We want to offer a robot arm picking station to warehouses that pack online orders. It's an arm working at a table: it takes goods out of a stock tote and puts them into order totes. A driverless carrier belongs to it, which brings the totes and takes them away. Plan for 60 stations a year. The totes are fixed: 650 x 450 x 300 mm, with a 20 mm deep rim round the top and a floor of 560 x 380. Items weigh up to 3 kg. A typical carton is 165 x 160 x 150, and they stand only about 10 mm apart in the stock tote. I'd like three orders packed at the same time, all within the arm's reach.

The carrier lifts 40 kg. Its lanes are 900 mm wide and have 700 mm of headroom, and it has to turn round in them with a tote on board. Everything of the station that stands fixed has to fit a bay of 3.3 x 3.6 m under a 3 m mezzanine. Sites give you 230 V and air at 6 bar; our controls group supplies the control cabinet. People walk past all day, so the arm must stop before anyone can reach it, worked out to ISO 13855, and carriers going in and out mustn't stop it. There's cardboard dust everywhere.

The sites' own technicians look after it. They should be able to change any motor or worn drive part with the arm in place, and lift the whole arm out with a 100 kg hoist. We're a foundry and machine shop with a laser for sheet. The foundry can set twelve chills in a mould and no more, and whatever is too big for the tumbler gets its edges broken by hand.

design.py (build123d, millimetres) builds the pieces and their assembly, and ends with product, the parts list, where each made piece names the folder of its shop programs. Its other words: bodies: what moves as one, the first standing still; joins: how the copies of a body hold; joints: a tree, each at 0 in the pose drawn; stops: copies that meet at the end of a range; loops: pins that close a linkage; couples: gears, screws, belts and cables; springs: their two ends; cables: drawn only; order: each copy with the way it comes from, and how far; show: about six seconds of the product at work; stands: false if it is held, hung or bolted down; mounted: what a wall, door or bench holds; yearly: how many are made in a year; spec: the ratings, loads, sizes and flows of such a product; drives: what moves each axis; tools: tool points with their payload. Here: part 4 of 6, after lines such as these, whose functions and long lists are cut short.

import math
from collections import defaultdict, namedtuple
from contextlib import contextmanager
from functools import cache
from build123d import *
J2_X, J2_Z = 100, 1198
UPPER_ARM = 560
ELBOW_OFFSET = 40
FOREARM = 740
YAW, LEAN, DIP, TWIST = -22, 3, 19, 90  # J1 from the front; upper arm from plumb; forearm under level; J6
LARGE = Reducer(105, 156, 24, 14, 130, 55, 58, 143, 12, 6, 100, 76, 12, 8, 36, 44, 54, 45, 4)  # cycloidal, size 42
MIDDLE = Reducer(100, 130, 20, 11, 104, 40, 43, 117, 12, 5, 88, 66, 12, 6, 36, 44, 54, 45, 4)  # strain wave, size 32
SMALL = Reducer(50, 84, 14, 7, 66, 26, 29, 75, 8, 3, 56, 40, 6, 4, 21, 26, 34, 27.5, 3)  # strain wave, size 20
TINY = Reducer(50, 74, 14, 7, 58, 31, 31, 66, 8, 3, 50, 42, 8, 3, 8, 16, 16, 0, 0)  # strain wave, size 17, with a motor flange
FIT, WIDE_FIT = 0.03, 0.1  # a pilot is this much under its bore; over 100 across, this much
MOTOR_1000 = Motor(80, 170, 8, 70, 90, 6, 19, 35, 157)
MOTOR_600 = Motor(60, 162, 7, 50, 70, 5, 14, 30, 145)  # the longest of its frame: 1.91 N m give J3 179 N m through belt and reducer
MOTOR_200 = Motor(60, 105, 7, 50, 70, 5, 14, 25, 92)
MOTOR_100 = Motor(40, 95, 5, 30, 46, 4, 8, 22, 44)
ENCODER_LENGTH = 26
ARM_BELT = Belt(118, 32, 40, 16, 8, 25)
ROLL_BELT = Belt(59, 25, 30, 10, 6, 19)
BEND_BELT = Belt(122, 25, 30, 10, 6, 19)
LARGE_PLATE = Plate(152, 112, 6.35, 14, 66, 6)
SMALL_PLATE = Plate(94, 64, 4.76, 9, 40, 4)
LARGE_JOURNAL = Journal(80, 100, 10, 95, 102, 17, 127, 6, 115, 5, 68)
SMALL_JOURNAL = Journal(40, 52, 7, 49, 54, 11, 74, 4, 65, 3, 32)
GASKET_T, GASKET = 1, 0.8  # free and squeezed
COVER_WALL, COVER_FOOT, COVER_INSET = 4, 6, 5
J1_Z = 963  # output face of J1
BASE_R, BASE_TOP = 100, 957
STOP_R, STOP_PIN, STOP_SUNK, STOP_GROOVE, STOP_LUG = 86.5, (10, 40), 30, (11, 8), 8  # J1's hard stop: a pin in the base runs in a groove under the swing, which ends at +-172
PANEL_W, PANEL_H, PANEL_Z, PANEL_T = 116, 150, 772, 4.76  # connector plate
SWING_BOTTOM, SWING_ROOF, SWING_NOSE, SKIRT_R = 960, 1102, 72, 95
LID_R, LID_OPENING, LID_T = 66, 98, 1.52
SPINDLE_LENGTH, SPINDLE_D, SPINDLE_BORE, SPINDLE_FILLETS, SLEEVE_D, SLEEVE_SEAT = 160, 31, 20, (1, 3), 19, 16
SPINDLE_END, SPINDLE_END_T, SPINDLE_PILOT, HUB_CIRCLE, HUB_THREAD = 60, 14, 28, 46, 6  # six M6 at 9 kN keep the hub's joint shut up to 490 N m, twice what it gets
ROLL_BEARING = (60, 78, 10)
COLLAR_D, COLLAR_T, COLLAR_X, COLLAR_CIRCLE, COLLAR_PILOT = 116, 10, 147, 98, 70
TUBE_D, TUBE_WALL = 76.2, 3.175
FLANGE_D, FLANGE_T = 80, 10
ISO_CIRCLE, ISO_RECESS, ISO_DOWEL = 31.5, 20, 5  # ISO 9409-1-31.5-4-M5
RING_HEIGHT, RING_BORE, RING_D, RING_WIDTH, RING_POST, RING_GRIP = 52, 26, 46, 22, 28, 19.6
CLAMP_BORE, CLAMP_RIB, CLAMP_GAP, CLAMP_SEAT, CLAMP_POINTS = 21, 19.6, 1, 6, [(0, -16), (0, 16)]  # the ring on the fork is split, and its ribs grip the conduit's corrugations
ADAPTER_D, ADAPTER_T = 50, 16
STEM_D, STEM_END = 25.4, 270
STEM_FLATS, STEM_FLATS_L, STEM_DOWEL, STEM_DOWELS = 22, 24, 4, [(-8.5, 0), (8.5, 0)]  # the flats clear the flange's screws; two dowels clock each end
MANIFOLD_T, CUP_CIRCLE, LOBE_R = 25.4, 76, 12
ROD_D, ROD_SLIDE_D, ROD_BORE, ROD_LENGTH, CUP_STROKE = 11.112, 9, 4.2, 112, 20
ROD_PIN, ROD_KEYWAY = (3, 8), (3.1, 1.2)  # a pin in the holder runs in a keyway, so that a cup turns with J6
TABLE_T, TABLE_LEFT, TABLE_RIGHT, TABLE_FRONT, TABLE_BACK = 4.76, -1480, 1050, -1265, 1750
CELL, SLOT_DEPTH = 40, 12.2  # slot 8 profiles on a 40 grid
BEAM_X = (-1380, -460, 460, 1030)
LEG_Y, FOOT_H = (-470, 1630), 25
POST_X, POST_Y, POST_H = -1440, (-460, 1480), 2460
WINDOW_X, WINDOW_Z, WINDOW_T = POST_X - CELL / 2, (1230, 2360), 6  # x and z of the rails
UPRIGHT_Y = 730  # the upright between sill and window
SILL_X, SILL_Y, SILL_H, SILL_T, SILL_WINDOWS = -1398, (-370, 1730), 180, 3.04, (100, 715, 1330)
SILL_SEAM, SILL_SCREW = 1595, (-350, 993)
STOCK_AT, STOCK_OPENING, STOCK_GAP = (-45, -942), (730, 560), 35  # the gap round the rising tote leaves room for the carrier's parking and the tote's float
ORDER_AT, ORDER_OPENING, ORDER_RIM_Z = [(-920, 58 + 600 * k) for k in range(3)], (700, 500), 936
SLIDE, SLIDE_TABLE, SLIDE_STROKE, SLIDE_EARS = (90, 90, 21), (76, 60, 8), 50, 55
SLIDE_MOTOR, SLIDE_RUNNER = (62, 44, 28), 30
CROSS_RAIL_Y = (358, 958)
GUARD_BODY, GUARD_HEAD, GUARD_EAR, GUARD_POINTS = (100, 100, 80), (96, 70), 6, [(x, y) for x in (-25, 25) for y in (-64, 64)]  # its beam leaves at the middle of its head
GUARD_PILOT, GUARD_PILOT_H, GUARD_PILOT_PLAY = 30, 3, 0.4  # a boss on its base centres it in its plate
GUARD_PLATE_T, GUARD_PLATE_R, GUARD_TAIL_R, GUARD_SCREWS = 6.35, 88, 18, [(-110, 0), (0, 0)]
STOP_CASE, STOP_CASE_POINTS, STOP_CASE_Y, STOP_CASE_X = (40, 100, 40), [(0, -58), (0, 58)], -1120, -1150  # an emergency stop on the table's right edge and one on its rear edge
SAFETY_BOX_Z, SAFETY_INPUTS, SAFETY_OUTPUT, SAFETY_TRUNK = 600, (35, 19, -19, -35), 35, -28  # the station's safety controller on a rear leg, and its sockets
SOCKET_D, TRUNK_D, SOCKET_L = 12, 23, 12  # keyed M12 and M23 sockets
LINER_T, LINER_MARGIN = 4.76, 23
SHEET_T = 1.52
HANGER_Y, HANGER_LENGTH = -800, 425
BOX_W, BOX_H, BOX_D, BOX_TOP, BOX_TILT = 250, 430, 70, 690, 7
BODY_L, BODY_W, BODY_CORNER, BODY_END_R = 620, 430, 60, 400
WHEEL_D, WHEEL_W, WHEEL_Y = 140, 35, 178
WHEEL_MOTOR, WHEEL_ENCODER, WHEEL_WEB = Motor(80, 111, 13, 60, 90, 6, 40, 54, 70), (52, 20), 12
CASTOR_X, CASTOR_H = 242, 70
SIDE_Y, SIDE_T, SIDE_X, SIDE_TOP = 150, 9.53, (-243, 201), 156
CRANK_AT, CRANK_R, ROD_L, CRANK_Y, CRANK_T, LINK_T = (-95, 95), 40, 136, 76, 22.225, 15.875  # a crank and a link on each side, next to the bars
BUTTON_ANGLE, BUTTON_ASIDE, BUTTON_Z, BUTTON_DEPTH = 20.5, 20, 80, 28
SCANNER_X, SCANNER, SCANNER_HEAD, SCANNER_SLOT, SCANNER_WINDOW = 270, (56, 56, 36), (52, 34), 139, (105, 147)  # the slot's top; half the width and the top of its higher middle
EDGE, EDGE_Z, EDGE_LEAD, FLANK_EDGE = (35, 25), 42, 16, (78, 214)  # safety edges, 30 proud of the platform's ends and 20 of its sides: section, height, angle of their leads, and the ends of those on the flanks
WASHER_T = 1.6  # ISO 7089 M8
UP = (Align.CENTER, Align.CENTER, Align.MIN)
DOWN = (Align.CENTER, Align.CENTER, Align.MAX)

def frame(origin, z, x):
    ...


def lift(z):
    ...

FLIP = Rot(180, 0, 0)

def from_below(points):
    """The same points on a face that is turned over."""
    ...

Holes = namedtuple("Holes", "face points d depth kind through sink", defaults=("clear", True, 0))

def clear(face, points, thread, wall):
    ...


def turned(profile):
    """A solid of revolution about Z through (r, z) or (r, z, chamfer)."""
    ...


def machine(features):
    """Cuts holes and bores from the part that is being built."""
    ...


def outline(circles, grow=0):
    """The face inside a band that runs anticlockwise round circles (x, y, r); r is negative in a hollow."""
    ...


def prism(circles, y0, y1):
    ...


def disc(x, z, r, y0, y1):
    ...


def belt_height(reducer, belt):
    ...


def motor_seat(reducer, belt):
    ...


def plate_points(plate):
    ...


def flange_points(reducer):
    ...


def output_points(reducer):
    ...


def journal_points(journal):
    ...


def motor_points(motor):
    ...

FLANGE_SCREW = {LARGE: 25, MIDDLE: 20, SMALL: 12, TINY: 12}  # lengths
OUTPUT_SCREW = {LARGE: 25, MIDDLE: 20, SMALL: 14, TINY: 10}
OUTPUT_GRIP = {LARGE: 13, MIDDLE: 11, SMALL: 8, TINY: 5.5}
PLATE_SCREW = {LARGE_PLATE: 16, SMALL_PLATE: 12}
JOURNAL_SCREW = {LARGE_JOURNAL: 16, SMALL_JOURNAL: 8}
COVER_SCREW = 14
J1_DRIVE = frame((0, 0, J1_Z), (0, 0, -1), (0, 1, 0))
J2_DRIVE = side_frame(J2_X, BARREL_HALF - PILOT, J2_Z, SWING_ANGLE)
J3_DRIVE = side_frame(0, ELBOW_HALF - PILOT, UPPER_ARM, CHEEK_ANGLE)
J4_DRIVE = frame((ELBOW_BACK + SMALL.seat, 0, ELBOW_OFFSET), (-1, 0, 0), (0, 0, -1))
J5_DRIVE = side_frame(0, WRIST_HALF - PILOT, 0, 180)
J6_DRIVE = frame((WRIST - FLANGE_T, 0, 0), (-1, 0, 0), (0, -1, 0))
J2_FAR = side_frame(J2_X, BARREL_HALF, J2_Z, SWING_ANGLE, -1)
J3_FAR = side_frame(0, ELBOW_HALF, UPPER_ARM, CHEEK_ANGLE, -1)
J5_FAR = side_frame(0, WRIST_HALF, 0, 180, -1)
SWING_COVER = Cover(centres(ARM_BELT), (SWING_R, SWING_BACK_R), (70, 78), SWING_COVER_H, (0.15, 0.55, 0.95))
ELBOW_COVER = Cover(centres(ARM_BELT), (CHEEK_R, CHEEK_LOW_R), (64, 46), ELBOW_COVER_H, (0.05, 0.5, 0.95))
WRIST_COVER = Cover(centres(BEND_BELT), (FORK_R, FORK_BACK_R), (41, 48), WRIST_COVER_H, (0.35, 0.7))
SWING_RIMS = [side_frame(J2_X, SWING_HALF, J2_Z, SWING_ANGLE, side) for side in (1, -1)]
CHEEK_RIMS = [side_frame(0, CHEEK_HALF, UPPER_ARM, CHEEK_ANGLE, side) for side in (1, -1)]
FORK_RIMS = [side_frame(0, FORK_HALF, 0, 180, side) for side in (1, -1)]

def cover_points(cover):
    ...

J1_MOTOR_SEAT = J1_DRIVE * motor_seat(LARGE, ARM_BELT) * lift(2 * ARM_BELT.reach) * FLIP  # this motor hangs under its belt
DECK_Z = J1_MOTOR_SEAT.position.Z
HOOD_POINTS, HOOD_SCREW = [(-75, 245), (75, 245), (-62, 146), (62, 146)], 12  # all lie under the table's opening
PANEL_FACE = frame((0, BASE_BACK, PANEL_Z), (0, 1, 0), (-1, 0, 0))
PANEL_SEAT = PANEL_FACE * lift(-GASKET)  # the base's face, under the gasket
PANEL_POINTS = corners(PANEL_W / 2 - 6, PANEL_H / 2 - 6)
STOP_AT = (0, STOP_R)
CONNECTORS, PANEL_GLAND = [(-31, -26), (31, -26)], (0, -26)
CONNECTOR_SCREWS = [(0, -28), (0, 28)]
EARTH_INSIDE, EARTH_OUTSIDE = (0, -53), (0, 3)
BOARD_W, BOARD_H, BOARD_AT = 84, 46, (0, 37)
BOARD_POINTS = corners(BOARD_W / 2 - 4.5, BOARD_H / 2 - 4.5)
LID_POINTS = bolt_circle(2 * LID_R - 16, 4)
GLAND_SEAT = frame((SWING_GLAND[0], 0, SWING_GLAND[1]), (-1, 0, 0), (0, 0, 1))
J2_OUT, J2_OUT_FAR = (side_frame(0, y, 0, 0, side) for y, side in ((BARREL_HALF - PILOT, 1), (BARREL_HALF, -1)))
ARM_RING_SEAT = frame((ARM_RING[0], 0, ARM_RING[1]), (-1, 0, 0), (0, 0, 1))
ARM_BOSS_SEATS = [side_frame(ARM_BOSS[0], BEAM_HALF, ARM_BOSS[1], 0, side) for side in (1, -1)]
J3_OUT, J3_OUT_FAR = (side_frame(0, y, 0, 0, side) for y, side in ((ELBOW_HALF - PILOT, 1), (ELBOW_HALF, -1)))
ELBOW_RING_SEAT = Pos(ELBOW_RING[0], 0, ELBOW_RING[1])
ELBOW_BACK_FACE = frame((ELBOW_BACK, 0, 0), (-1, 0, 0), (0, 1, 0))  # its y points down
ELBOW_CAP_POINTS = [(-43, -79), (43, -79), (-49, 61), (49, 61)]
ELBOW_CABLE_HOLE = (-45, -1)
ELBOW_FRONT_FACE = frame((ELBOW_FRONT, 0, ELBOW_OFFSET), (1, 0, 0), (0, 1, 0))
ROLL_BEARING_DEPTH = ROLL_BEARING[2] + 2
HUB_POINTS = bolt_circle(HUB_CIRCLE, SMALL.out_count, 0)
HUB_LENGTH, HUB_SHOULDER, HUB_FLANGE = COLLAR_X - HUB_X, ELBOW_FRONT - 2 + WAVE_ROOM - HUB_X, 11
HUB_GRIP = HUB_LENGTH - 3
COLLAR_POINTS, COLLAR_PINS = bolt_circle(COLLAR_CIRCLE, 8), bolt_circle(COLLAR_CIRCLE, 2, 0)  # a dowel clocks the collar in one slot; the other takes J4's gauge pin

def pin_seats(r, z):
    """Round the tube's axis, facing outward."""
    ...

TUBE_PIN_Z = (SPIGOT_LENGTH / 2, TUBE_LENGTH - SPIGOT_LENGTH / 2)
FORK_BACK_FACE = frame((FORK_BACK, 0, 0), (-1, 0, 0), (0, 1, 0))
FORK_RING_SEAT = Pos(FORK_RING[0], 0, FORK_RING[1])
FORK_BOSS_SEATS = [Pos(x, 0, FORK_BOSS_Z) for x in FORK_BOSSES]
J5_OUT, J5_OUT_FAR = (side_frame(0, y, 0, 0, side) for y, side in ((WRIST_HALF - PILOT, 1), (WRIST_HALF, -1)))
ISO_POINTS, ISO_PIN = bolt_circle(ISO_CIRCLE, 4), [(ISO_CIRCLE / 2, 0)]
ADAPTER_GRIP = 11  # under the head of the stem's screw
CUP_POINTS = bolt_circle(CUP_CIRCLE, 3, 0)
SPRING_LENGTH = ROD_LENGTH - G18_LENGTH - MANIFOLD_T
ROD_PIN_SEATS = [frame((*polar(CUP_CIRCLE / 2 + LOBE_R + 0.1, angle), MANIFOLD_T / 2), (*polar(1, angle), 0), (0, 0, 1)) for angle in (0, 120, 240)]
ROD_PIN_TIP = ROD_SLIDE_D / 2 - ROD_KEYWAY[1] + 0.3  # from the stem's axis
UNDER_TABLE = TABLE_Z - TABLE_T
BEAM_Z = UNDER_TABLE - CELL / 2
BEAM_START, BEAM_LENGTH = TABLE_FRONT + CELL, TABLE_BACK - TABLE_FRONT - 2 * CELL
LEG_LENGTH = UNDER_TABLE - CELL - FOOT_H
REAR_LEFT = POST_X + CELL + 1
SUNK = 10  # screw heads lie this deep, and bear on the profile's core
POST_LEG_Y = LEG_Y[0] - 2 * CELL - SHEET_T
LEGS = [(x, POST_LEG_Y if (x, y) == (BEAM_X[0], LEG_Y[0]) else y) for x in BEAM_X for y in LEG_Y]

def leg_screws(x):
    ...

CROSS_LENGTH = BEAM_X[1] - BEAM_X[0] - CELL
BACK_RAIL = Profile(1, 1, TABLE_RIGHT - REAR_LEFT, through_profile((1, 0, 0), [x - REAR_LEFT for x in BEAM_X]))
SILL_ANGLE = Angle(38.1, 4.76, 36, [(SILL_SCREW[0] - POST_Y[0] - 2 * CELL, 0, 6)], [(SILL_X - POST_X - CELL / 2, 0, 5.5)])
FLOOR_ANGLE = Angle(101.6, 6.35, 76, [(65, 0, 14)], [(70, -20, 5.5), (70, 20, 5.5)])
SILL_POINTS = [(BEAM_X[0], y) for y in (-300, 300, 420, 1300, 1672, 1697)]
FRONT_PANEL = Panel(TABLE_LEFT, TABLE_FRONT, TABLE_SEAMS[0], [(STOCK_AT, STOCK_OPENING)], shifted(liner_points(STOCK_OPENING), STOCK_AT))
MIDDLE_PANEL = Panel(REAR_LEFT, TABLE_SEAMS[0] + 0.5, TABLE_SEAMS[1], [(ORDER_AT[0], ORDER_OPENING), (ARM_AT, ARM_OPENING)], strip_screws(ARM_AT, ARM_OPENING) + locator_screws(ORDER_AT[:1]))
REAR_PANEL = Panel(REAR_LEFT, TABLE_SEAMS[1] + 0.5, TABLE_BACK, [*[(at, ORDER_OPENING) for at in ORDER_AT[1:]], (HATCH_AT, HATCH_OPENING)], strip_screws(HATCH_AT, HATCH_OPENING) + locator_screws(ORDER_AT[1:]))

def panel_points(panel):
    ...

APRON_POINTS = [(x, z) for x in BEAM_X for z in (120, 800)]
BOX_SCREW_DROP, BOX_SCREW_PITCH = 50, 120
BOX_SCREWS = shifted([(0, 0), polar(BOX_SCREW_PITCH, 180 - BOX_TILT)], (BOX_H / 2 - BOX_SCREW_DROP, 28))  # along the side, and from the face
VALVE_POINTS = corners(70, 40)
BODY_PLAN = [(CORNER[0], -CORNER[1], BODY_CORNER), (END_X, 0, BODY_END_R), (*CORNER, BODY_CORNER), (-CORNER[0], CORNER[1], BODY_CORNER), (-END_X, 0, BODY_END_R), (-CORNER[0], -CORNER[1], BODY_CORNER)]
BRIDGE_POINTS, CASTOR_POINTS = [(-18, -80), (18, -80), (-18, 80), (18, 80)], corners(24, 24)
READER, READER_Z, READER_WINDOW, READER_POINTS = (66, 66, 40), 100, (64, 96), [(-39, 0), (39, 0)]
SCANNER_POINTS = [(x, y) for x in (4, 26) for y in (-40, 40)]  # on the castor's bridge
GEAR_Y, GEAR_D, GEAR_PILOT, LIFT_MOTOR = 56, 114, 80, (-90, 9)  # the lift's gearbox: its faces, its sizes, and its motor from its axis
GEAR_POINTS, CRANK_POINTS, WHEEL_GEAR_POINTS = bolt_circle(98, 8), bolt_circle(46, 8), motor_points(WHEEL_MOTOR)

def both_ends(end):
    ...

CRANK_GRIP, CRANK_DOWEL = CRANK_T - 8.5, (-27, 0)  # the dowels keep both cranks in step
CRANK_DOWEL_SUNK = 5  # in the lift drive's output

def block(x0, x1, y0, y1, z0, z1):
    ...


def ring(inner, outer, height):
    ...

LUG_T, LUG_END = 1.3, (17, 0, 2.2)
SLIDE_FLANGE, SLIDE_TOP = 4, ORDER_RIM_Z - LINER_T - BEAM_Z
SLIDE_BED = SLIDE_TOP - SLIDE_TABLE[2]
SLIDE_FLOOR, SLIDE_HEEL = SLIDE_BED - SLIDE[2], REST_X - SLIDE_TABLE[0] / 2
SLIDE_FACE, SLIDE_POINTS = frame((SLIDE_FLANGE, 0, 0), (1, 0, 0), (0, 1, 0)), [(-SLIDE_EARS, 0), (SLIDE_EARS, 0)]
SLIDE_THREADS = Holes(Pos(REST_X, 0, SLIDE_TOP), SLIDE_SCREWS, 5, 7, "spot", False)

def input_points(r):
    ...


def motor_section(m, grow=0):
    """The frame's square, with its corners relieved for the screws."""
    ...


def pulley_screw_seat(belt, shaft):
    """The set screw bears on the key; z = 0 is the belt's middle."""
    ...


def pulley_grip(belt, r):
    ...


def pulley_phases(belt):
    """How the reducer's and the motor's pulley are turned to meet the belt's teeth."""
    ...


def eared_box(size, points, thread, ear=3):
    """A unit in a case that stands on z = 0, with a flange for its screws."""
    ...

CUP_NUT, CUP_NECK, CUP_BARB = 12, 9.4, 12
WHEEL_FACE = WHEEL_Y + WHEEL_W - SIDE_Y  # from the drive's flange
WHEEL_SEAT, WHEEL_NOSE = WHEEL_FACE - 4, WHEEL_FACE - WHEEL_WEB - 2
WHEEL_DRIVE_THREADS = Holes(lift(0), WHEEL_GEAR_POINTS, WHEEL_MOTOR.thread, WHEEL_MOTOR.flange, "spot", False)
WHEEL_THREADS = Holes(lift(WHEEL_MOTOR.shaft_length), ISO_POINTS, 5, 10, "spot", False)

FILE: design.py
def wheel_drive_case():
    m = WHEEL_MOTOR
    with BuildPart() as case:
        with BuildSketch():
            RectangleRounded(m.frame, m.frame, 5)
        extrude(amount=-m.flange)
        extrude(motor_section(m), amount=WHEEL_ENCODER[1] - m.length)
        Cylinder(WHEEL_ENCODER[0] / 2, m.length, align=DOWN)
        with Locations((0, m.frame / 2, -m.socket)):
            Box(24, 24, 24)  # the loom's socket
        add(turned([(0, 0), ((m.pilot - FIT) / 2, 0), ((m.pilot - FIT) / 2, WHEEL_NOSE, 1), (0, WHEEL_NOSE)]))
        machine([WHEEL_DRIVE_THREADS, Holes(lift(WHEEL_NOSE), [(0, 0)], m.shaft + 0.1, 20, "spot", False)])
    return case.part


def wheel_drive_shaft():
    r = (WHEEL_MOTOR.shaft - FIT) / 2
    with BuildPart() as shaft:
        add(turned([(0, WHEEL_NOSE - 19.9), (r, WHEEL_NOSE - 19.9), (r, WHEEL_MOTOR.shaft_length, 0.5), (0, WHEEL_MOTOR.shaft_length)]))
        machine([WHEEL_THREADS])
    return shaft.part


def wheel_hub():
    z0, web, r, pilot = WHEEL_Y - SIDE_Y, WHEEL_FACE - WHEEL_WEB, WHEEL_D / 2 - 10, WHEEL_MOTOR.shaft / 2
    with BuildPart() as hub:
        add(turned([(0, WHEEL_MOTOR.shaft_length), (pilot, WHEEL_MOTOR.shaft_length), (pilot, web, 0.5), (r - 5, web), (r - 5, z0), (r, z0), (r, WHEEL_FACE), (23, WHEEL_FACE, 1), (23, WHEEL_SEAT), (0, WHEEL_SEAT)]))
        machine([clear(lift(WHEEL_SEAT), ISO_POINTS, 5, WHEEL_SEAT - WHEEL_MOTOR.shaft_length)])
    return hub.part


def wheel_tyre():
    with BuildPart() as tyre:
        with Locations((0, 0, WHEEL_Y - SIDE_Y)):
            add(ring(WHEEL_D - 20, WHEEL_D, WHEEL_W))
        fillet(tyre.edges().filter_by(GeomType.CIRCLE).group_by(SortBy.RADIUS)[-1], 4)
    return tyre.part


GEAR_THREADS = [Holes(end * lift(GEAR_Y), GEAR_POINTS, 6, 15, "spot", False) for end in (Location(), FLIP)]
CRANK_THREADS = [Holes(end * lift(CRANK_Y), CRANK_POINTS, 8, 15, "spot", False) for end in (Location(), FLIP)]


def lift_drive_case():
    """The motor lies beside the gearbox, whose output goes right through."""
    with BuildPart() as case:
        Cylinder(GEAR_D / 2, 2 * GEAR_Y)
        Cylinder((GEAR_PILOT - FIT) / 2, 2 * (GEAR_Y + 8))
        extrude(Plane.XY.offset(GEAR_Y - 2) * outline([(0, 0, GEAR_D / 2 - 6), (*LIFT_MOTOR, 34)]), amount=-22)
        with Locations((*LIFT_MOTOR, GEAR_Y - 24)):
            add(Solid.extrude(motor_section(MOTOR_600).face(), (0, 0, ENCODER_LENGTH - MOTOR_600.length)))
            Cylinder(20, MOTOR_600.length, align=DOWN)
        Cylinder(33.1, 2 * CRANK_Y, mode=Mode.SUBTRACT)
        machine(GEAR_THREADS)
    return case.part


def lift_drive_output():
    with BuildPart() as shaft:
        add(turned(both_ends([(33, CRANK_Y), ((20 - FIT) / 2, CRANK_Y), ((20 - FIT) / 2, CRANK_Y + 5, 0.5), (0, CRANK_Y + 5)])))
        machine([*CRANK_THREADS, *[Holes(holes.face, [CRANK_DOWEL], ISO_DOWEL, CRANK_DOWEL_SUNK, "spot", False) for holes in CRANK_THREADS]])
    return shaft.part


def code_reader():
    """Its lens, with the ring light round it, is on the side that faces the floor."""
    underside = frame((0, -READER[2] / 2, READER[0] / 2), (0, -1, 0), (1, 0, 0))
    with BuildPart() as unit:
        add(eared_box((READER[1], READER[2], READER[0]), READER_POINTS, 4))
        machine([Holes(underside, [(0, 0)], d, depth, "spot", False) for d, depth in ((56, 1), (18, 4))])
    return unit.part


def scanner():
    """Just outboard of the castor's axis; its head looks out between bumpers and deck."""
    x = SCANNER_X - CASTOR_X
    with BuildPart() as unit:
        add(block(x - SCANNER[0] / 2, SCANNER_POINTS[-1][0] + 4, -45, 45, 0, 1.6))
        with BuildSketch():
            with Locations((x, 0)):
                RectangleRounded(*SCANNER[:2], 5)
        extrude(amount=SCANNER[2])
        add(Pos(x, 0, SCANNER[2]) * turned([(0, 0), (SCANNER_HEAD[0] / 2, 0), (SCANNER_HEAD[0] / 2, SCANNER_HEAD[1], 3), (0, SCANNER_HEAD[1])]))
        machine([clear(lift(1.6), SCANNER_POINTS, 3, 1.6)])
    return unit.part


def safety_edge(x0, x1, y0):
    """A length of the band, as it lies round the carrier."""
    with BuildPart() as strip:
        extrude(outline(BODY_PLAN, EDGE[0]), amount=EDGE[1] / 2, both=True)
        fillet(strip.edges().filter_by(Plane.XY), 10)
        extrude(outline(BODY_PLAN), amount=EDGE[1], both=True, mode=Mode.SUBTRACT)
        add(block(x0, x1, y0, BODY_W, -EDGE[1], EDGE[1]), mode=Mode.INTERSECT)
    return strip.part


CASTOR_TRAIL, CASTOR_D = 23, 50


def castor_plate():
    with BuildPart() as plate:
        with Locations((0, 0, CASTOR_H)):
            Box(60, 60, 2, align=DOWN)
            Cylinder(20, 6, align=DOWN)
            Cylinder(5, 12, align=DOWN)
        with Locations((0, 0, CASTOR_H - 12)):
            Cylinder(8, 2, align=DOWN)
        machine([Holes(lift(CASTOR_H), CASTOR_POINTS, 6.2, 2)])
    return plate.part


def castor_fork():
    with BuildPart() as fork:
        for y in (-14.5, 12.5):
            add(prism([(-CASTOR_TRAIL, CASTOR_D / 2, 7), (10, CASTOR_H - 11, 3), (-10, CASTOR_H - 11, 3)], y, y + 2))
        with Locations((0, 0, CASTOR_H - 6.1)):
            Cylinder(20, 5.8, align=DOWN)
            Cylinder(5.1, 6, align=DOWN, mode=Mode.SUBTRACT)
        add(disc(-CASTOR_TRAIL, CASTOR_D / 2, 3, -14.5, 14.5))
    return fork.part


def castor_wheel():
    return turned([(3.05, -12.3), (8, -12.3), (8, -10), (CASTOR_D / 2, -10, 2), (CASTOR_D / 2, 10, 2), (8, 10), (8, 12.3), (3.05, 12.3)])


def panel_barrel(collar):
    """A 22 mm panel device: collar above z = 0, threaded barrel below."""
    return turned([(0, -BUTTON_DEPTH), (9.5, -BUTTON_DEPTH), (9.5, -18), (11, -18), (11, 0), (14.75, 0), (14.75, collar, 1), (8, collar), (8, 1), (0, 1)])


def reset_button():
    with BuildPart() as button:
        add(panel_barrel(3))
        Cylinder(7.7, 3, align=UP)
    return button.part


def stop_head():
    with BuildPart() as head:
        add(turned([(0, -4), (9.4, -4), (9.4, -2), (7.95, -2), (7.95, 12), (15, 12), (15, 22), (0, 22)]))
        fillet(head.edges().sort_by(Axis.Z)[-1], 5)
    return head.part


def stop_button():
    with BuildPart() as button:
        add(panel_barrel(6))
        add(turned([(0, -4), (9.45, -4), (9.45, -2), (8, -2), (8, 1), (0, 1)]), mode=Mode.SUBTRACT)
    return button.part


GUARD_PORT = frame((-GUARD_BODY[0] / 2, 0, GUARD_BODY[2] / 2), (-1, 0, 0), (0, 1, 0))
STOP_PORT = frame((STOP_CASE[0] / 2, 0, STOP_CASE[2] / 2), (1, 0, 0), (0, 1, 0))


def area_scanner():
    """It faces +X, and its socket is in the blind sector behind."""
    r, height = GUARD_HEAD[0] / 2, GUARD_HEAD[1]
    with BuildPart() as unit:
        add(eared_box(GUARD_BODY, GUARD_POINTS, 5, GUARD_EAR))
        add(turned([(0, -GUARD_PILOT_H), (GUARD_PILOT / 2, -GUARD_PILOT_H, 1), (GUARD_PILOT / 2, 0), (0, 0)]))
        add(lift(GUARD_BODY[2]) * turned([(0, 0), (r - 8, 0), (r, height - 12), (r, height, 3), (0, height)]))
        with Locations(GUARD_PORT):
            Cylinder(SOCKET_D / 2, SOCKET_L, align=UP)
    return unit.part


def stop_case():
    with BuildPart() as case:
        add(eared_box(STOP_CASE, STOP_CASE_POINTS, 5))
        with Locations((0, 0, STOP_CASE[2])):
            Cylinder(10, 10, align=DOWN, mode=Mode.SUBTRACT)
            add(stop_button())
        with Locations(STOP_PORT):
            Cylinder(SOCKET_D / 2, SOCKET_L, align=UP)
    return case.part


def safety_port(x, side):
    return frame((x, side * FIELD_BOX[1] / 2, FIELD_BOX[2] / 2), (0, side, 0), (1, 0, 0))


def safety_box():
    """Scanners and stop buttons plug in on top; the slide driver and the cabinet's trunk below."""
    with BuildPart() as unit:
        add(eared_box(FIELD_BOX, FIELD_BOX_POINTS, 5))
        with Locations(*[safety_port(x, 1) for x in SAFETY_INPUTS], safety_port(SAFETY_OUTPUT, -1)):
            Cylinder(SOCKET_D / 2, SOCKET_L, align=UP)
        with Locations(safety_port(SAFETY_TRUNK, -1)):
            Cylinder(TRUNK_D / 2, SOCKET_L, align=UP)
    return unit.part


# ================================================================ places, bodies and order of assembly
# On the arm, the tool and the carrier, every thread in metal that has no lock nut gets medium threadlocker; those of the air fittings get sealant.
PLACES, BODIES, SCREWS = defaultdict(list), defaultdict(list, frame=[]), {}
JOINS, JOINTS, COUPLES, DRIVES, LOOPS, STOPS, SPRINGS, ORDER = ([] for _ in range(8))
BENCH = [ORDER]
SCREW_STANDARDS = {"Cap": "ISO4762", "Button": "ISO7380", "Countersunk": "ISO10642", "Set": "ISO4026"}
ABOVE, BELOW, FRONT, BEHIND, LEFT, RIGHT = (0, 0, 1), (0, 0, -1), (0, -1, 0), (0, 1, 0), (-1, 0, 0), (1, 0, 0)
ORIGIN = [(0, 0)]


def listed(vector):
    return [round(v, 4) for v in vector]


def point(place, *at):
    return listed((place * Pos(*at)).position)


def way(place, direction=ABOVE):
    return listed((place * Pos(*direction)).position - place.position)


def copy(piece, body, *places):
    """Enters copies of a piece, and gives their names."""
    names = [f"{piece}-{len(PLACES[piece]) + k + 1}" for k in range(len(places))]
    PLACES[piece] += places
    BODIES[body] += names
    return names


def put(names, source=None, travel=80, **more):
    BENCH[-1].append({"put": names, **({"from": list(source), "travel": travel} if source else {}), **more})
    return names


def join(kind, a, b):
    JOINS.extend([one, other, kind] for one in a for other in b)


@contextmanager
def group(name, source=None, travel=80, **more):
    """What is put in here is built aside, then goes in as one."""
    BENCH.append([])
    yield
    steps = BENCH.pop()
    BENCH[-1].append({"group": name, "steps": steps})
    put([f"@{name}"], source, travel, **more)


def fasten(kind, m, length, body, face, points, travel=None):
    """Screws that bear on z = 0 of the face and come from above it."""
    piece = f"Tapping screw {m}x{length}" if kind == "Tapping" else f"{kind} screw M{m}x{length}"
    SCREWS[piece] = f"TAPPING {m}x{length}" if kind == "Tapping" else f"{SCREW_STANDARDS[kind]} M{m}x{length}"
    sunk = lift(-0.05 * (kind == "Countersunk"))
    return put(copy(piece, body, *[face * Pos(*at) * sunk for at in points]), way(face), travel or length + 10)


def fasten_plastic(length, body, face, travel=None):
    """An M8 cap screw on a washer."""
    put(copy("Washer", body, face), way(face), travel or 10)
    fasten("Cap", 8, length, body, face * lift(WASHER_T), ORIGIN, travel)


def fasten_from_aside(m, length, body, face, points, reach):
    """Cap screws that are brought to their holes from outside their circle."""
    for at in points:
        fasten("Cap", m, length, body, face, [at])
        step = BENCH[-1][-1]
        step["path"] = [listed(Vector(step.pop("from")) * step.pop("travel")), listed(Vector(way(face, at)).normalized() * reach)]


def hinge(name, on, moves, place, limits=None, **more):
    JOINTS.append({"name": name, "type": "hinge", "on": on, "moves": moves, "at": point(place, 0, 0, 0), "axis": way(place), **({"range": listed(limits)} if limits else {}), **more})


def drive(joint, fixed, moving, rating):
    DRIVES.append({"joint": joint, "by": [fixed, moving], **dict(zip(("rated", "peak", "speed"), rating)), "brake": True})


def bearing(label, place, inner_body, outer_body, source, travel):
    return put(copy(f"{label} inner ring", inner_body, place) + copy(f"{label} outer ring", outer_body, place), source, travel)


# ---------------------------------------------------------------- the arm
SWING_AT = Rot(0, 0, YAW - 90)
UPPER_AT = SWING_AT * Pos(J2_X, 0, J2_Z) * Rot(0, LEAN, 0)
ELBOW_AT = UPPER_AT * lift(UPPER_ARM) * Rot(0, DIP - LEAN, 0)
SPINDLE_AT = ELBOW_AT * J4_DRIVE * FLIP
FORK_AT = ELBOW_AT * Pos(FOREARM, 0, ELBOW_OFFSET)
WRIST_AT = FORK_AT * Rot(0, 90 - DIP, 0)
OUTPUT_AT = WRIST_AT * J6_DRIVE * FLIP * Rot(0, 0, TWIST)
TOOL_AT = OUTPUT_AT * lift(FLANGE_T)
HOLDER_AT = TOOL_AT * lift(STEM_END)
SIDEWAYS = Rot(-90, 0, 0)  # turns z into the links' y
RING_PLACES = [UPPER_AT * ARM_RING_SEAT, ELBOW_AT * ELBOW_RING_SEAT, FORK_AT * FORK_RING_SEAT]

# Ranges: J1 +-170 inside its hard stop, J2 -90 to 135 from plumb, J3 -130 to 65 from square (the elbow's hose ring keeps clear of the upper arm), J4 +-180,
# J5 +-120 from straight, J6 +-180 with the vacuum lines on. In the station the controller also keeps the arm clear of the table and the cameras.
hinge("J1", "frame", "swing", lift(J1_Z), [-170 - YAW, 170 - YAW])
hinge("J2", "swing", "upper arm", UPPER_AT * SIDEWAYS, [-90 - LEAN, 135 - LEAN])
hinge("J3", "upper arm", "elbow", ELBOW_AT * SIDEWAYS, [-130 - DIP + LEAN, 65 - DIP + LEAN])
hinge("J4", "elbow", "forearm", ELBOW_AT * J4_DRIVE, [-180, 180])
hinge("J5", "forearm", "wrist", FORK_AT * SIDEWAYS, [-120 - 90 + DIP, 120 - 90 + DIP])
hinge("J6", "wrist", "tool", OUTPUT_AT * FLIP, [-180, 180])

REDUCERS = {LARGE: "Large reducer", MIDDLE: "Elbow reducer", SMALL: "Wrist reducer", TINY: "Flange reducer"}
MOTORS = {MOTOR_1000: "1 kW motor", MOTOR_600: "600 W motor", MOTOR_200: "200 W motor", MOTOR_100: "100 W motor"}
BELTS = {ARM_BELT: "Arm belt", ROLL_BELT: "Roll belt", BEND_BELT: "Bend belt"}
PLATES = {LARGE_PLATE: "Large motor plate", SMALL_PLATE: "Small motor plate"}
JOURNALS = {LARGE_JOURNAL: "Large", SMALL_JOURNAL: "Small"}
# A belt-driven axis. drive, out: frames of the reducer's housing and output; clock: where the motor's socket points; rating: N m rated and peak, degrees a second.
Axle = namedtuple("Axle", "name body link drive out reducer belt motor plate clock rating")
J1 = Axle("J1", "frame", "swing", J1_DRIVE, SWING_AT * J1_DRIVE, LARGE, ARM_BELT, MOTOR_1000, LARGE_PLATE, 180, (334, 750, 250))
J2 = Axle("J2", "swing", "upper arm", SWING_AT * J2_DRIVE, UPPER_AT * J2_OUT, LARGE, ARM_BELT, MOTOR_1000, LARGE_PLATE, -135, (334, 750, 220))
J3 = Axle("J3", "upper arm", "elbow", UPPER_AT * J3_DRIVE, ELBOW_AT * J3_OUT, MIDDLE, ARM_BELT, MOTOR_600, SMALL_PLATE, 0, (137, 333, 280))
J4 = Axle("J4", "elbow", "forearm", ELBOW_AT * J4_DRIVE, ELBOW_AT * J4_DRIVE, SMALL, ROLL_BELT, MOTOR_200, SMALL_PLATE, 90, (25, 56, 400))
J5 = Axle("J5", "forearm", "wrist", FORK_AT * J5_DRIVE, WRIST_AT * J5_OUT, SMALL, BEND_BELT, MOTOR_200, SMALL_PLATE, 0, (25, 56, 400))
J6_MOTOR_AT = WRIST_AT * J6_DRIVE * lift(TINY.end) * FLIP


def seat_of(axle):
    return J1_MOTOR_SEAT if axle is J1 else axle.drive * motor_seat(axle.reducer, axle.belt)


def servo(motor, place, body, rotor, turned_to):
    """A motor with its brake and encoder; the last copy is its shaft."""
    hinge(rotor, body, rotor, place)
    return [name for part in ("", " brake", " encoder") for name in copy(MOTORS[motor] + part, body, place)] + copy(f"{MOTORS[motor]} shaft", rotor, turned_to)


def reducer_unit(reducer, *parts):
    """Housing, output and input, each given as its body and place."""
    return [name for part, (body, place) in zip(("housing", "output", "input"), parts) for name in copy(f"{REDUCERS[reducer]} {part}", body, place)]


def geared_unit(axle, source=None):
    """On the bench: the reducer with its pulley."""
    r, spinner = axle.reducer, f"{axle.name} input"
    spun = axle.drive * Rot(0, 0, pulley_phases(axle.belt)[0])
    parts = put(reducer_unit(r, (axle.body, axle.drive), (axle.link, axle.out), (spinner, spun)), source, 60)
    end = spun * lift(r.length)
    pulley = put(copy("Large reducer pulley" if axle.belt is ARM_BELT else "Small reducer pulley", spinner, end), way(end), 30)
    fasten("Cap", r.in_thread, 16 if axle.belt is ARM_BELT else 10, spinner, end * lift(pulley_grip(axle.belt, r)), input_points(r))
    hinge(spinner, axle.body, spinner, axle.drive * FLIP if axle is J1 else axle.drive)
    COUPLES.append({"follows": spinner, "drive": axle.name, "ratio": -r.ratio, "between": [parts[2], parts[1]], "unit": True})
    return pulley


def belt_drive(axle, driven):
    """The motor on its slotted plate, and the belt."""
    m, seat, rotor = axle.motor, seat_of(axle), f"{axle.name} rotor"
    clocked, spun = seat * Rot(0, 0, axle.clock), seat * Rot(0, 0, pulley_phases(axle.belt)[1] * (-1 if axle is J1 else 1))
    with group(f"{axle.name} motor", way(seat), m.length + 60):
        put(copy(PLATES[axle.plate], axle.body, seat))
        motor = put(servo(m, clocked, axle.body, rotor, spun), way(seat, BELOW), 50)
        fasten("Cap", m.thread, 14 if m is MOTOR_1000 else 12, axle.body, clocked * lift(-m.flange) * FLIP, motor_points(m))
        middle = spun * lift(axle.belt.reach)
        pulley = put(copy(f"{MOTORS[m]} pulley", rotor, middle), way(seat), 40)
        fasten("Set", 4, 5, rotor, middle * pulley_screw_seat(axle.belt, m.shaft), ORIGIN)
    fasten("Cap", axle.plate.thread, PLATE_SCREW[axle.plate], axle.body, seat * lift(axle.plate.t), plate_points(axle.plate))
    belt = put(copy(BELTS[axle.belt], axle.body, axle.drive * lift(belt_height(axle.reducer, axle.belt))), in_place="wound")  # slipped over the pulleys while the plate is slack
    COUPLES.append({"follows": rotor, "drive": f"{axle.name} input", "between": [pulley[0], driven[0]], "belt": belt[0]})
    drive(axle.name, motor[0], motor[-1], axle.rating)


def flange_screws(axle, face):
    fasten("Cap", axle.reducer.thread, FLANGE_SCREW[axle.reducer], axle.body, axle.drive * face, flange_points(axle.reducer), 60)


def output_screws(axle, travel):
    r = axle.reducer
    fasten("Cap", r.out_thread, OUTPUT_SCREW[r], axle.link, axle.out * lift(-OUTPUT_GRIP[r]) * FLIP, output_points(r), travel)


def fork_axle(axle, link, far, j):
    """A barrel between two cheeks: the reducer goes in from one side; its output's screws, the bearing and the journal from the other."""
    with group(f"{axle.name} reducer", way(axle.drive), 100):
        pulley = geared_unit(axle)
    flange_screws(axle, lift(axle.reducer.seat + axle.reducer.flange))
    output_screws(axle, round((far.position - axle.out.position).length) + 80)
    rings = bearing(f"{JOURNALS[j]} bearing", far * lift(-j.width), axle.body, axle.link, way(far), 80)
    put(copy(f"{JOURNALS[j]} wave washer", axle.body, far), way(far), 80)
    put(copy(f"{JOURNALS[j]} journal", axle.body, far), way(far), 80)
    join("press", rings[1:], link)
    fasten("Cap", j.thread, JOURNAL_SCREW[j], axle.body, far * lift(j.seat + j.t), journal_points(j), 60)
    belt_drive(axle, pulley)


def side_covers(label, cover, body, link_place, rims):
    for rim in rims:
        seat = link_place * rim
        put(copy(f"{label} gasket", body, seat * lift((GASKET - GASKET_T) / 2)), way(seat), 40)
        put(copy(f"{label} cover", body, seat * lift(GASKET)), way(seat), 50)
        fasten("Cap", 4, COVER_SCREW, body, seat * lift(GASKET + COVER_FOOT), cover_points(cover), 40)


def board_on_standoffs(piece, body, face, points, height=8):
    put(copy("Standoff", body, *[face * Pos(*at) for at in points]), way(face), 20)
    put(copy(piece, body, face * lift(height)), way(face), 30)
    fasten("Button", 3, 6, body, face * lift(height + 1.6), points)


def earth(face, length):
    put(copy("Earth lug", "frame", face), way(face), 20)
    fasten("Button", 5, length, "frame", face * lift(LUG_T), ORIGIN)


BRAKE_BOARD_AT = PANEL_FACE * Pos(*BOARD_AT) * FLIP
PLATE_EARTHS = [PANEL_FACE * Pos(*EARTH_INSIDE) * FLIP, PANEL_FACE * Pos(*EARTH_OUTSIDE, PANEL_T) * Rot(0, 0, 90)]

def build_base():
    base = put(copy("Base", "frame", Location()))
    join("press", put(copy("Stop pin", "frame", Pos(*STOP_AT, BASE_TOP - STOP_SUNK)), ABOVE, 30), base)
    with group("J1 reducer", ABOVE, 100):
        pulley = geared_unit(J1)
    flange_screws(J1, lift(LARGE.seat) * FLIP)
    belt_drive(J1, pulley)
    put(copy("Belt hood gasket", "frame", lift(DECK_Z + (GASKET - GASKET_T) / 2)), ABOVE, 120)
    with group("belt hood", ABOVE, 120):
        hood = put(copy("Belt hood", "frame", lift(DECK_Z)))
        join("glue", put(copy("Hood strip", "frame", lift(DECK_Z)), BELOW, 20), hood)
    fasten("Cap", 4, HOOD_SCREW, "frame", lift(DECK_Z + COVER_FOOT), HOOD_POINTS, 60)
    put(copy("Connector plate gasket", "frame", PANEL_SEAT * lift((GASKET - GASKET_T) / 2)), BEHIND, 40)
    with group("connector plate", BEHIND, 60):
        put(copy("Connector plate", "frame", PANEL_FACE))
        board_on_standoffs("Brake board", "frame", BRAKE_BOARD_AT, BOARD_POINTS)
        for at in CONNECTORS:
            seat = PANEL_FACE * Pos(*at, PANEL_T)
            put(copy("Base connector", "frame", seat), BEHIND, 40)
            fasten("Button", 4, 8, "frame", seat * lift(3), CONNECTOR_SCREWS)
        put(copy("Conduit gland", "frame", PANEL_FACE * Pos(*PANEL_GLAND, PANEL_T)), BEHIND, 40)
        for face in PLATE_EARTHS:
            earth(face, 6)
    fasten("Button", 4, 12, "frame", PANEL_FACE * lift(PANEL_T), PANEL_POINTS)


def build_swing():
    with group("swing", ABOVE, 120):
        swing = put(copy("Swing", "swing", SWING_AT))
        join("press", put(copy("Base sleeve", "swing", SWING_AT * lift(J1_Z + OUTPUT_GRIP[LARGE] + 1.5)), ABOVE, 320), swing)
    output_screws(J1, 200)
    put(copy("Swing lid gasket", "swing", SWING_AT * lift(SWING_ROOF + (GASKET - GASKET_T) / 2)), ABOVE, 200)
    put(copy("Swing lid", "swing", SWING_AT * lift(SWING_ROOF + GASKET)), ABOVE, 200)
    fasten("Button", 4, 8, "swing", SWING_AT * lift(SWING_ROOF + GASKET + LID_T), LID_POINTS)
    put(copy("Conduit gland", "swing", SWING_AT * GLAND_SEAT), way(SWING_AT, LEFT), 30)
    fork_axle(J2, put(copy("Upper arm", "upper arm", UPPER_AT), ABOVE, 200), SWING_AT * J2_FAR, LARGE_JOURNAL)


def build_elbow():
    housing = put(copy("Elbow housing", "elbow", ELBOW_AT), way(UPPER_AT), 200)
    fork_axle(J3, housing, UPPER_AT * J3_FAR, LARGE_JOURNAL)
    ahead, back = way(SPINDLE_AT), way(J4.drive)
    with group("J4 reducer", back, 220):
        spindle = put(copy("Roll spindle", "forearm", SPINDLE_AT))
        join("press", put(copy("Roll sleeve", "forearm", SPINDLE_AT), back, 30), spindle)
        pulley = geared_unit(J4, back)
        fasten_from_aside(SMALL.out_thread, OUTPUT_SCREW[SMALL], "forearm", J4.out * lift(-OUTPUT_GRIP[SMALL]) * FLIP, output_points(SMALL), 30)
    flange_screws(J4, lift(SMALL.seat + SMALL.flange))
    rings = bearing("Roll bearing", ELBOW_AT * ELBOW_FRONT_FACE * lift(-ROLL_BEARING_DEPTH), "forearm", "elbow", ahead, 40)
    put(copy("Roll wave washer", "forearm", ELBOW_AT * ELBOW_FRONT_FACE * lift(ROLL_BEARING[2] - ROLL_BEARING_DEPTH)), ahead, 40)
    hub = put(copy("Roll hub", "forearm", SPINDLE_AT * lift(SPINDLE_LENGTH)), ahead, 50)
    join("press", rings[1:], housing)
    fasten("Cap", HUB_THREAD, 45, "forearm", SPINDLE_AT * lift(SPINDLE_LENGTH + HUB_GRIP), HUB_POINTS, 60)
    join("press", put(copy("Dowel", "forearm", SPINDLE_AT * Pos(*COLLAR_PINS[0], SPINDLE_LENGTH + HUB_LENGTH - 5)), ahead, 20), hub)
    put(copy("Loom connector", "elbow", ELBOW_AT * ELBOW_BACK_FACE * Pos(*ELBOW_CABLE_HOLE)), back, 40)
    belt_drive(J4, pulley)


def build_forearm():
    ahead, rear, front = way(SPINDLE_AT), SPINDLE_AT * lift(SPINDLE_LENGTH + HUB_LENGTH), FORK_AT * FORK_BACK_FACE
    with group("tube", ahead, 30):
        collars = put(copy("Rear collar", "forearm", rear))
        tube = put(copy("Forearm tube", "forearm", rear * lift(COLLAR_T)), ahead, 50)
        collars = collars + put(copy("Front collar", "forearm", front), ahead, 50)
        join("glue", tube, collars)
        for z, collar in zip(TUBE_PIN_Z, collars):
            for seat in pin_seats(TUBE_D / 2 - 0.1, COLLAR_T + z):
                join("press", put(copy("Tube pin", "forearm", rear * seat), way(rear * seat), 20), [*tube, collar])
    fasten_from_aside(5, 20, "forearm", rear * lift(COLLAR_T), COLLAR_POINTS, 60)
    with group("fork", ahead, 30):
        fork = put(copy("Wrist fork", "forearm", FORK_AT))
        join("press", put(copy("Dowel", "forearm", front * Pos(*COLLAR_PINS[0], -5)), way(front), 20), fork)
    fasten_from_aside(5, 20, "forearm", front * lift(COLLAR_T), COLLAR_POINTS, 60)
    fork_axle(J5, put(copy("Wrist body", "wrist", WRIST_AT), ahead, 140), FORK_AT * J5_FAR, SMALL_JOURNAL)
    seat = WRIST_AT * J6_DRIVE
    with group("J6 drive", BELOW, 160):
        parts = put(reducer_unit(TINY, ("wrist", seat), ("tool", OUTPUT_AT * FLIP), ("J6 rotor", seat)))
        motor = put(servo(MOTOR_100, J6_MOTOR_AT, "wrist", "J6 rotor", J6_MOTOR_AT), ABOVE, 40)
        fasten("Cap", 4, 12, "wrist", J6_MOTOR_AT * lift(-MOTOR_100.flange) * FLIP, from_below(motor_points(MOTOR_100)))
        fasten("Cap", 3, 8, "J6 rotor", J6_MOTOR_AT * lift(MOTOR_100.shaft_length + 3), ORIGIN, 30)
    COUPLES.append({"follows": "J6 rotor", "drive": "J6", "ratio": TINY.ratio, "between": [parts[2], parts[1]], "unit": True})
    drive("J6", motor[0], motor[-1], (11, 25, 600))
    fasten("Cap", TINY.thread, FLANGE_SCREW[TINY], "wrist", seat * lift(TINY.seat) * FLIP, flange_points(TINY), 40)
    with group("tool flange", BELOW, 30):
        flange = put(copy("Tool flange", "tool", OUTPUT_AT))
        join("press", put(copy("Dowel", "tool", TOOL_AT * Pos(*ISO_PIN[0], -5)), BELOW, 20), flange)
    fasten("Cap", TINY.out_thread, OUTPUT_SCREW[TINY], "tool", OUTPUT_AT * lift(OUTPUT_GRIP[TINY]), output_points(TINY))


def close_arm():
    side_covers("Swing", SWING_COVER, "swing", SWING_AT, SWING_RIMS)
    side_covers("Elbow", ELBOW_COVER, "upper arm", UPPER_AT, CHEEK_RIMS)
    side_covers("Wrist", WRIST_COVER, "forearm", FORK_AT, FORK_RIMS)
    put(copy("Elbow cap gasket", "elbow", ELBOW_AT * Pos((GASKET - GASKET_T) / 2, 0, 0)), way(J4.drive), 80)
    put(copy("Elbow cap", "elbow", ELBOW_AT), way(J4.drive), 80)
    fasten("Cap", 4, 12, "elbow", ELBOW_AT * ELBOW_BACK_FACE * lift(COVER_FOOT), ELBOW_CAP_POINTS, 70)
    for seat, body in [*[(UPPER_AT * seat, "upper arm") for seat in ARM_BOSS_SEATS], *[(FORK_AT * seat, "forearm") for seat in FORK_BOSS_SEATS]]:
        fasten("Button", 5, 6, body, seat, ORIGIN)
    # Both rings swivel. When the upper arm lies back, its ring turns across and leads the conduit along the swing's back
    for piece, place, link, swivel in zip(("Hose ring", "Wide hose ring"), RING_PLACES, ("upper arm", "elbow"), ("lower hose swivel", "hose swivel")):
        put(copy(piece, swivel, place), way(place), 30)
        put(copy("Swivel screw", link, place * lift(20)), way(place), 100)
        hinge(swivel, link, swivel, place)
    put(copy("Hose clamp", "forearm", RING_PLACES[2]), way(RING_PLACES[2]), 30)
    fasten_plastic(30, "forearm", RING_PLACES[2] * lift(RING_GRIP), 100)
    put(copy("Hose clamp cap", "forearm", RING_PLACES[2]), way(RING_PLACES[2]), 30)
    fasten("Tapping", 3.5, 16, "forearm", RING_PLACES[2] * lift(RING_HEIGHT + CLAMP_SEAT), CLAMP_POINTS, 40)


CUPS = ("Small cup", "Large cup", "Large cup")


def build_tool():
    with group("tool stem", BELOW, 30):
        stem = put(copy("Tool stem", "tool", TOOL_AT * lift(ADAPTER_T)))
        for end, source in ((TOOL_AT * lift(ADAPTER_T), ABOVE), (HOLDER_AT, BELOW)):
            join("press", put(copy("Stem dowel", "tool", *[end * Pos(*at, -6) for at in STEM_DOWELS]), source, 20), stem)
        put(copy("Tool adapter", "tool", TOOL_AT), ABOVE, 30)
        fasten("Cap", 8, 25, "tool", TOOL_AT * lift(ADAPTER_T - ADAPTER_GRIP) * FLIP, ORIGIN)
    fasten_from_aside(5, 16, "tool", TOOL_AT * lift(ADAPTER_T - 8), ISO_POINTS, 40)
    holder = put(copy("Cup holder", "tool", HOLDER_AT), BELOW, 30)
    fasten_plastic(40, "tool", HOLDER_AT * lift(MANIFOLD_T))
    for k, (at, seat, cup) in enumerate(zip(CUP_POINTS, ROD_PIN_SEATS, CUPS), 1):
        body, top = f"cup {k}", HOLDER_AT * Pos(*at) * Rot(0, 0, 120 * (k - 1))
        rod = put(copy("Cup stem", body, top), BELOW, 60)
        join("press", put(copy("Stem pin", "tool", HOLDER_AT * seat * lift(ROD_PIN_TIP + ROD_PIN[1] - LOBE_R - 0.1)), way(HOLDER_AT * seat), 20), holder)
        fitting = put(copy("Push-in fitting", body, top * FLIP), ABOVE, 20)
        spring = put(copy("Cup spring", body, top * lift(MANIFOLD_T)), BELOW, 100)
        nut = put(copy("Cup fitting", body, top * lift(MANIFOLD_T + SPRING_LENGTH)), BELOW, 20)
        join("snap", put(copy(cup, body, top * lift(MANIFOLD_T + SPRING_LENGTH + CUP_NUT)), BELOW, 20), nut)
        JOINTS.append({"name": body, "type": "slide", "on": "tool", "moves": body, "at": point(top, 0, 0, 0), "axis": list(ABOVE), "range": [0, CUP_STROKE]})
        STOPS.extend([{"joint": body, "at": 0, "between": fitting + holder}, {"joint": body, "at": CUP_STROKE, "between": rod + holder}])
        SPRINGS.append({"copy": spring[0], "from": ["tool", point(top, 0, 0, MANIFOLD_T)], "to": [body, point(top, 0, 0, MANIFOLD_T + SPRING_LENGTH)]})


# ---------------------------------------------------------------- the station
def slot_nuts(m, places, travel):
    """Nuts that slide along their own x into one profile or several."""
    put(copy(f"Slot nut M{m}", "frame", *places), way(places[0], RIGHT), travel)


def bracket_at(corner, x_leg, y_leg):
    return frame(corner, Vector(x_leg).cross(Vector(y_leg)), x_leg)


def bracket_screws(place, angle):
    """Seats of the M5 screws, with x along the profile's slot."""
    seats = [place * frame((u, angle.wall, z), BEHIND, RIGHT) for u, z, d in angle.x_holes if d < 6]
    return seats + [place * frame((angle.wall, u, z), RIGHT, BEHIND) for u, z, d in angle.y_holes]


def upright_nut(seat, wall, source=ABOVE):
    return frame((seat * lift(-wall)).position, way(seat), source)


def floor_bracket(place, source, travel):
    seats = bracket_screws(place, FLOOR_ANGLE)
    slot_nuts(5, [upright_nut(seat, FLOOR_ANGLE.wall, source) for seat in seats], travel)
    put(copy("Floor bracket", "frame", place), way(place, RIGHT), 30)
    for seat in seats:
        fasten("Cap", 5, 16, "frame", seat, ORIGIN)


BOX_TOP_SCREW = (BEAM_X[0] + CELL / 2, HANGER_Y, BOX_TOP - BOX_SCREW_DROP)
BOX_AT = Pos(*BOX_TOP_SCREW) * Rot(-BOX_TILT, 0, 0) * frame((0, 0, 0), BEHIND, LEFT) * Pos(-BOX_W / 2, -BOX_SCREWS[0][0], -BOX_SCREWS[0][1])
APRON_AT = frame((0, LEG_Y[0] - CELL, 0), FRONT, RIGHT)
APRON_SCREWS = [(APRON_AT * lift(SHEET_T), APRON_POINTS[2:]), (APRON_AT * FLIP, from_below(APRON_POINTS[:2]))]  # the leg at the post stands in front of the apron
AIR_INLET_AT, AIR_INLET, AIR_INLET_POINTS = frame((BEAM_X[0], LEG_Y[1] + CELL, 760), BEHIND, LEFT), (40, 90, 60), [(0, -54), (0, 54)]
EARTH_SEAT, CONTACT_WASHER = frame((BEAM_X[2], 420, UNDER_TABLE - CELL), BELOW, LEFT), (5.3, 15, 2)
FRAME_EARTH = EARTH_SEAT * lift(CONTACT_WASHER[2])
SLIDE_PLACES = [[Pos(*at, BEAM_Z) * Rot(0, 0, angle) * Pos(-CROSS_LENGTH / 2, 0) for angle in (0, 180)] for at in ORDER_AT]
GANTRY_Z = POST_H + CELL
CAMERAS_AT = [frame((*at, GANTRY_Z), BELOW, LEFT) for at in (STOCK_AT, *ORDER_AT)]
FIELD_BOX_AT, FIELD_BOX, FIELD_BOX_POINTS = frame((POST_X - CELL, POST_Y[1] + CELL / 2, 700), LEFT, FRONT), (90, 180, 40), [(0, -100), (0, 100)]
SLIDE_DRIVER_AT = Pos(0, 0, -250) * FIELD_BOX_AT  # in a like case
SAFETY_BOX_AT = frame((BEAM_X[0] - CELL / 2, LEG_Y[1] + CELL / 2, SAFETY_BOX_Z), LEFT, FRONT)
GUARD_PLACES = [lift(UNDER_TABLE - CELL - GUARD_PLATE_T) * corner for corner in (Pos(BEAM_X[-1], TABLE_FRONT + CELL / 2), Pos(BEAM_X[0], TABLE_BACK - CELL / 2) * Rot(0, 0, 180))]
STOP_PLACES = [frame((TABLE_RIGHT, STOP_CASE_Y, BEAM_Z), RIGHT, BELOW), frame((STOP_CASE_X, TABLE_BACK, BEAM_Z), BEHIND, BELOW)]
PANELS = {"Front table panel": FRONT_PANEL, "Middle table panel": MIDDLE_PANEL, "Rear table panel": REAR_PANEL}


def build_rests():
    places = [place for pair in SLIDE_PLACES for place in pair]
    slot_nuts(5, [frame(point(place * SLIDE_FACE, *at, -SLIDE_FLANGE), way(place, RIGHT), BEHIND) for place in places for at in SLIDE_POINTS], BEAM_LENGTH)
    put(copy("Cross rail", "frame", *[frame((BEAM_X[0] + CELL / 2, y, BEAM_Z), RIGHT, FRONT) for y in CROSS_RAIL_Y]), ABOVE, 60)
    for x, side in ((BEAM_X[0], -1), (BEAM_X[1], 1)):
        fasten("Countersunk", 8, 50, "frame", frame((x + side * (CELL / 2 - SUNK), 0, BEAM_Z), (side, 0, 0), BEHIND), [(y, 0) for y in CROSS_RAIL_Y])
    for k, place in enumerate(places, 1):
        body = f"rest {k}"
        slide = put(copy("Rest slide", "frame", place) + copy("Rest slide table", body, place), way(place, RIGHT), 30)
        fasten("Button", 5, 14, "frame", place * SLIDE_FACE, SLIDE_POINTS)
        put(copy("Tote rest", body, place * SLIDE_THREADS.face), ABOVE, 20)
        fasten("Button", 5, 10, body, place * SLIDE_THREADS.face * lift(LINER_T), SLIDE_THREADS.points)
        JOINTS.append({"name": body, "type": "slide", "on": "frame", "moves": body, "at": point(place, SLIDE_HEEL + SLIDE_RUNNER / 2, 0, SLIDE_BED - 6), "axis": way(place, LEFT), "range": [0, SLIDE_STROKE]})
        STOPS.extend({"joint": body, "at": end, "between": slide[::-1]} for end in (0, SLIDE_STROKE))
        drive(body, *slide, (250, 300, 25))  # 120 N push a full tote over the guides


def stop_case_nuts(place, source, travel):
    slot_nuts(5, [frame(point(place, *at, 0), way(place), source) for at in STOP_CASE_POINTS], travel)


def build_frame():
    sunk = lift(UNDER_TABLE - SUNK)
    put(copy("Front rail", "frame", frame((TABLE_LEFT, TABLE_FRONT + CELL / 2, BEAM_Z), RIGHT, FRONT)))
    for x in BEAM_X:
        put(copy({BEAM_X[0]: "Post beam", BEAM_X[1]: "Order beam"}.get(x, "Beam"), "frame", frame((x, BEAM_START, BEAM_Z), BEHIND, LEFT)), BEHIND, 30)
    fasten("Countersunk", 8, 50, "frame", frame((0, TABLE_FRONT + SUNK, BEAM_Z), FRONT, RIGHT), [(x, 0) for x in BEAM_X])
    nuts = [at for panel in PANELS.values() for at in panel_points(panel)] + SILL_POINTS
    slot_nuts(5, [frame((*at, UNDER_TABLE), ABOVE, BEHIND) for at in nuts] + [frame(EARTH_SEAT.position, BELOW, BEHIND)], BEAM_LENGTH)
    put(copy("Contact washer", "frame", EARTH_SEAT), BELOW, 20)
    earth(FRAME_EARTH, 14)
    build_rests()
    stop_case_nuts(STOP_PLACES[0], BEHIND, BEAM_LENGTH)
    put(copy("Back rail", "frame", frame((REAR_LEFT, TABLE_BACK - CELL / 2, BEAM_Z), RIGHT, BEHIND)), BEHIND, 30)
    stop_case_nuts(STOP_PLACES[1], LEFT, BACK_RAIL.length)
    fasten("Countersunk", 8, 50, "frame", frame((0, TABLE_BACK - SUNK, BEAM_Z), BEHIND, RIGHT), [(x, 0) for x in BEAM_X])
    for place in STOP_PLACES:
        put(copy("Station stop button", "frame", place) + copy("Station stop button head", "frame", place * lift(STOP_CASE[2])), way(place), 30)
        fasten("Button", 5, 12, "frame", place * lift(3), STOP_CASE_POINTS)
    put(copy("Leg", "frame", *[Pos(*at, FOOT_H) for at in LEGS]), BELOW, 30)
    fasten("Countersunk", 8, 50, "frame", sunk, [(x, y) for x in BEAM_X for y in leg_screws(x)])
    slot_nuts(5, [frame(point(face, *at, -SHEET_T), way(face), BELOW) for face, points in APRON_SCREWS for at in points], LEG_LENGTH)
    floor_bracket(bracket_at((BEAM_X[0] + CELL / 2, POST_LEG_Y, 0), RIGHT, ABOVE), BELOW, 100)
    slot_nuts(5, [frame(point(AIR_INLET_AT, *at, 0), BEHIND, BELOW) for at in AIR_INLET_POINTS], LEG_LENGTH)
    put(copy("Air inlet", "frame", AIR_INLET_AT), BEHIND, 30)
    fasten("Button", 5, 12, "frame", AIR_INLET_AT * lift(3), AIR_INLET_POINTS)
    slot_nuts(5, [frame(point(SAFETY_BOX_AT, *at, 0), LEFT, BELOW) for at in FIELD_BOX_POINTS], LEG_LENGTH)
    put(copy("Station safety controller", "frame", SAFETY_BOX_AT), LEFT, 30)
    fasten("Button", 5, 12, "frame", SAFETY_BOX_AT * lift(3), FIELD_BOX_POINTS)
    for k, (x, y) in enumerate(LEGS, 1):
        with group(f"foot {k}", BELOW, 50):
            put(copy("Levelling foot", "frame", Pos(x, y + CELL / 2)))
            put(copy("Foot nut", "frame", Pos(x, y + CELL / 2, FOOT_H - 4)), ABOVE, 50)
    put(copy("Hanger", "frame", Pos(BEAM_X[0], HANGER_Y, UNDER_TABLE - CELL - HANGER_LENGTH)), BELOW, 30)
    fasten("Countersunk", 8, 50, "frame", sunk, [(BEAM_X[0], HANGER_Y)])
    seats = [(HANGER_Y, BOX_TOP_SCREW[2] - drop) for drop in (0, BOX_SCREW_PITCH)]
    slot_nuts(5, [frame((BOX_TOP_SCREW[0], *at), RIGHT, BELOW) for at in seats], HANGER_LENGTH)
    with group("valve box", RIGHT, 30):
        put(copy("Valve box", "frame", BOX_AT))
        put(copy("Valve terminal", "frame", BOX_AT * lift(SHEET_T)), way(BOX_AT), BOX_D + 10)
        fasten("Button", 4, 10, "frame", BOX_AT * FLIP, VALVE_POINTS)
    fasten("Button", 5, 12, "frame", frame((BOX_TOP_SCREW[0] + SHEET_T, 0, 0), RIGHT, BEHIND), seats)


PANE_AT = frame((POST_X - CELL, sum(POST_Y) / 2, sum(WINDOW_Z) / 2), LEFT, FRONT)
POST_FRONT = frame((POST_X, POST_Y[0] - 2 * CELL, 0), FRONT, RIGHT)
SILL_BRACKET_AT = bracket_at((SILL_X, POST_Y[0] + 2 * CELL, SILL_SCREW[1]), BEHIND, LEFT)
SILL_BRACKET_SEAT = bracket_screws(SILL_BRACKET_AT, SILL_ANGLE)[0]
UPRIGHT_BRACKET_AT = bracket_at((WINDOW_X, UPRIGHT_Y + CELL, WINDOW_Z[0] - CELL), BEHIND, BELOW)


def pane_nuts(points, source, travel):
    slot_nuts(8, [frame(point(PANE_AT, *at, 0), LEFT, source) for at in points], travel)
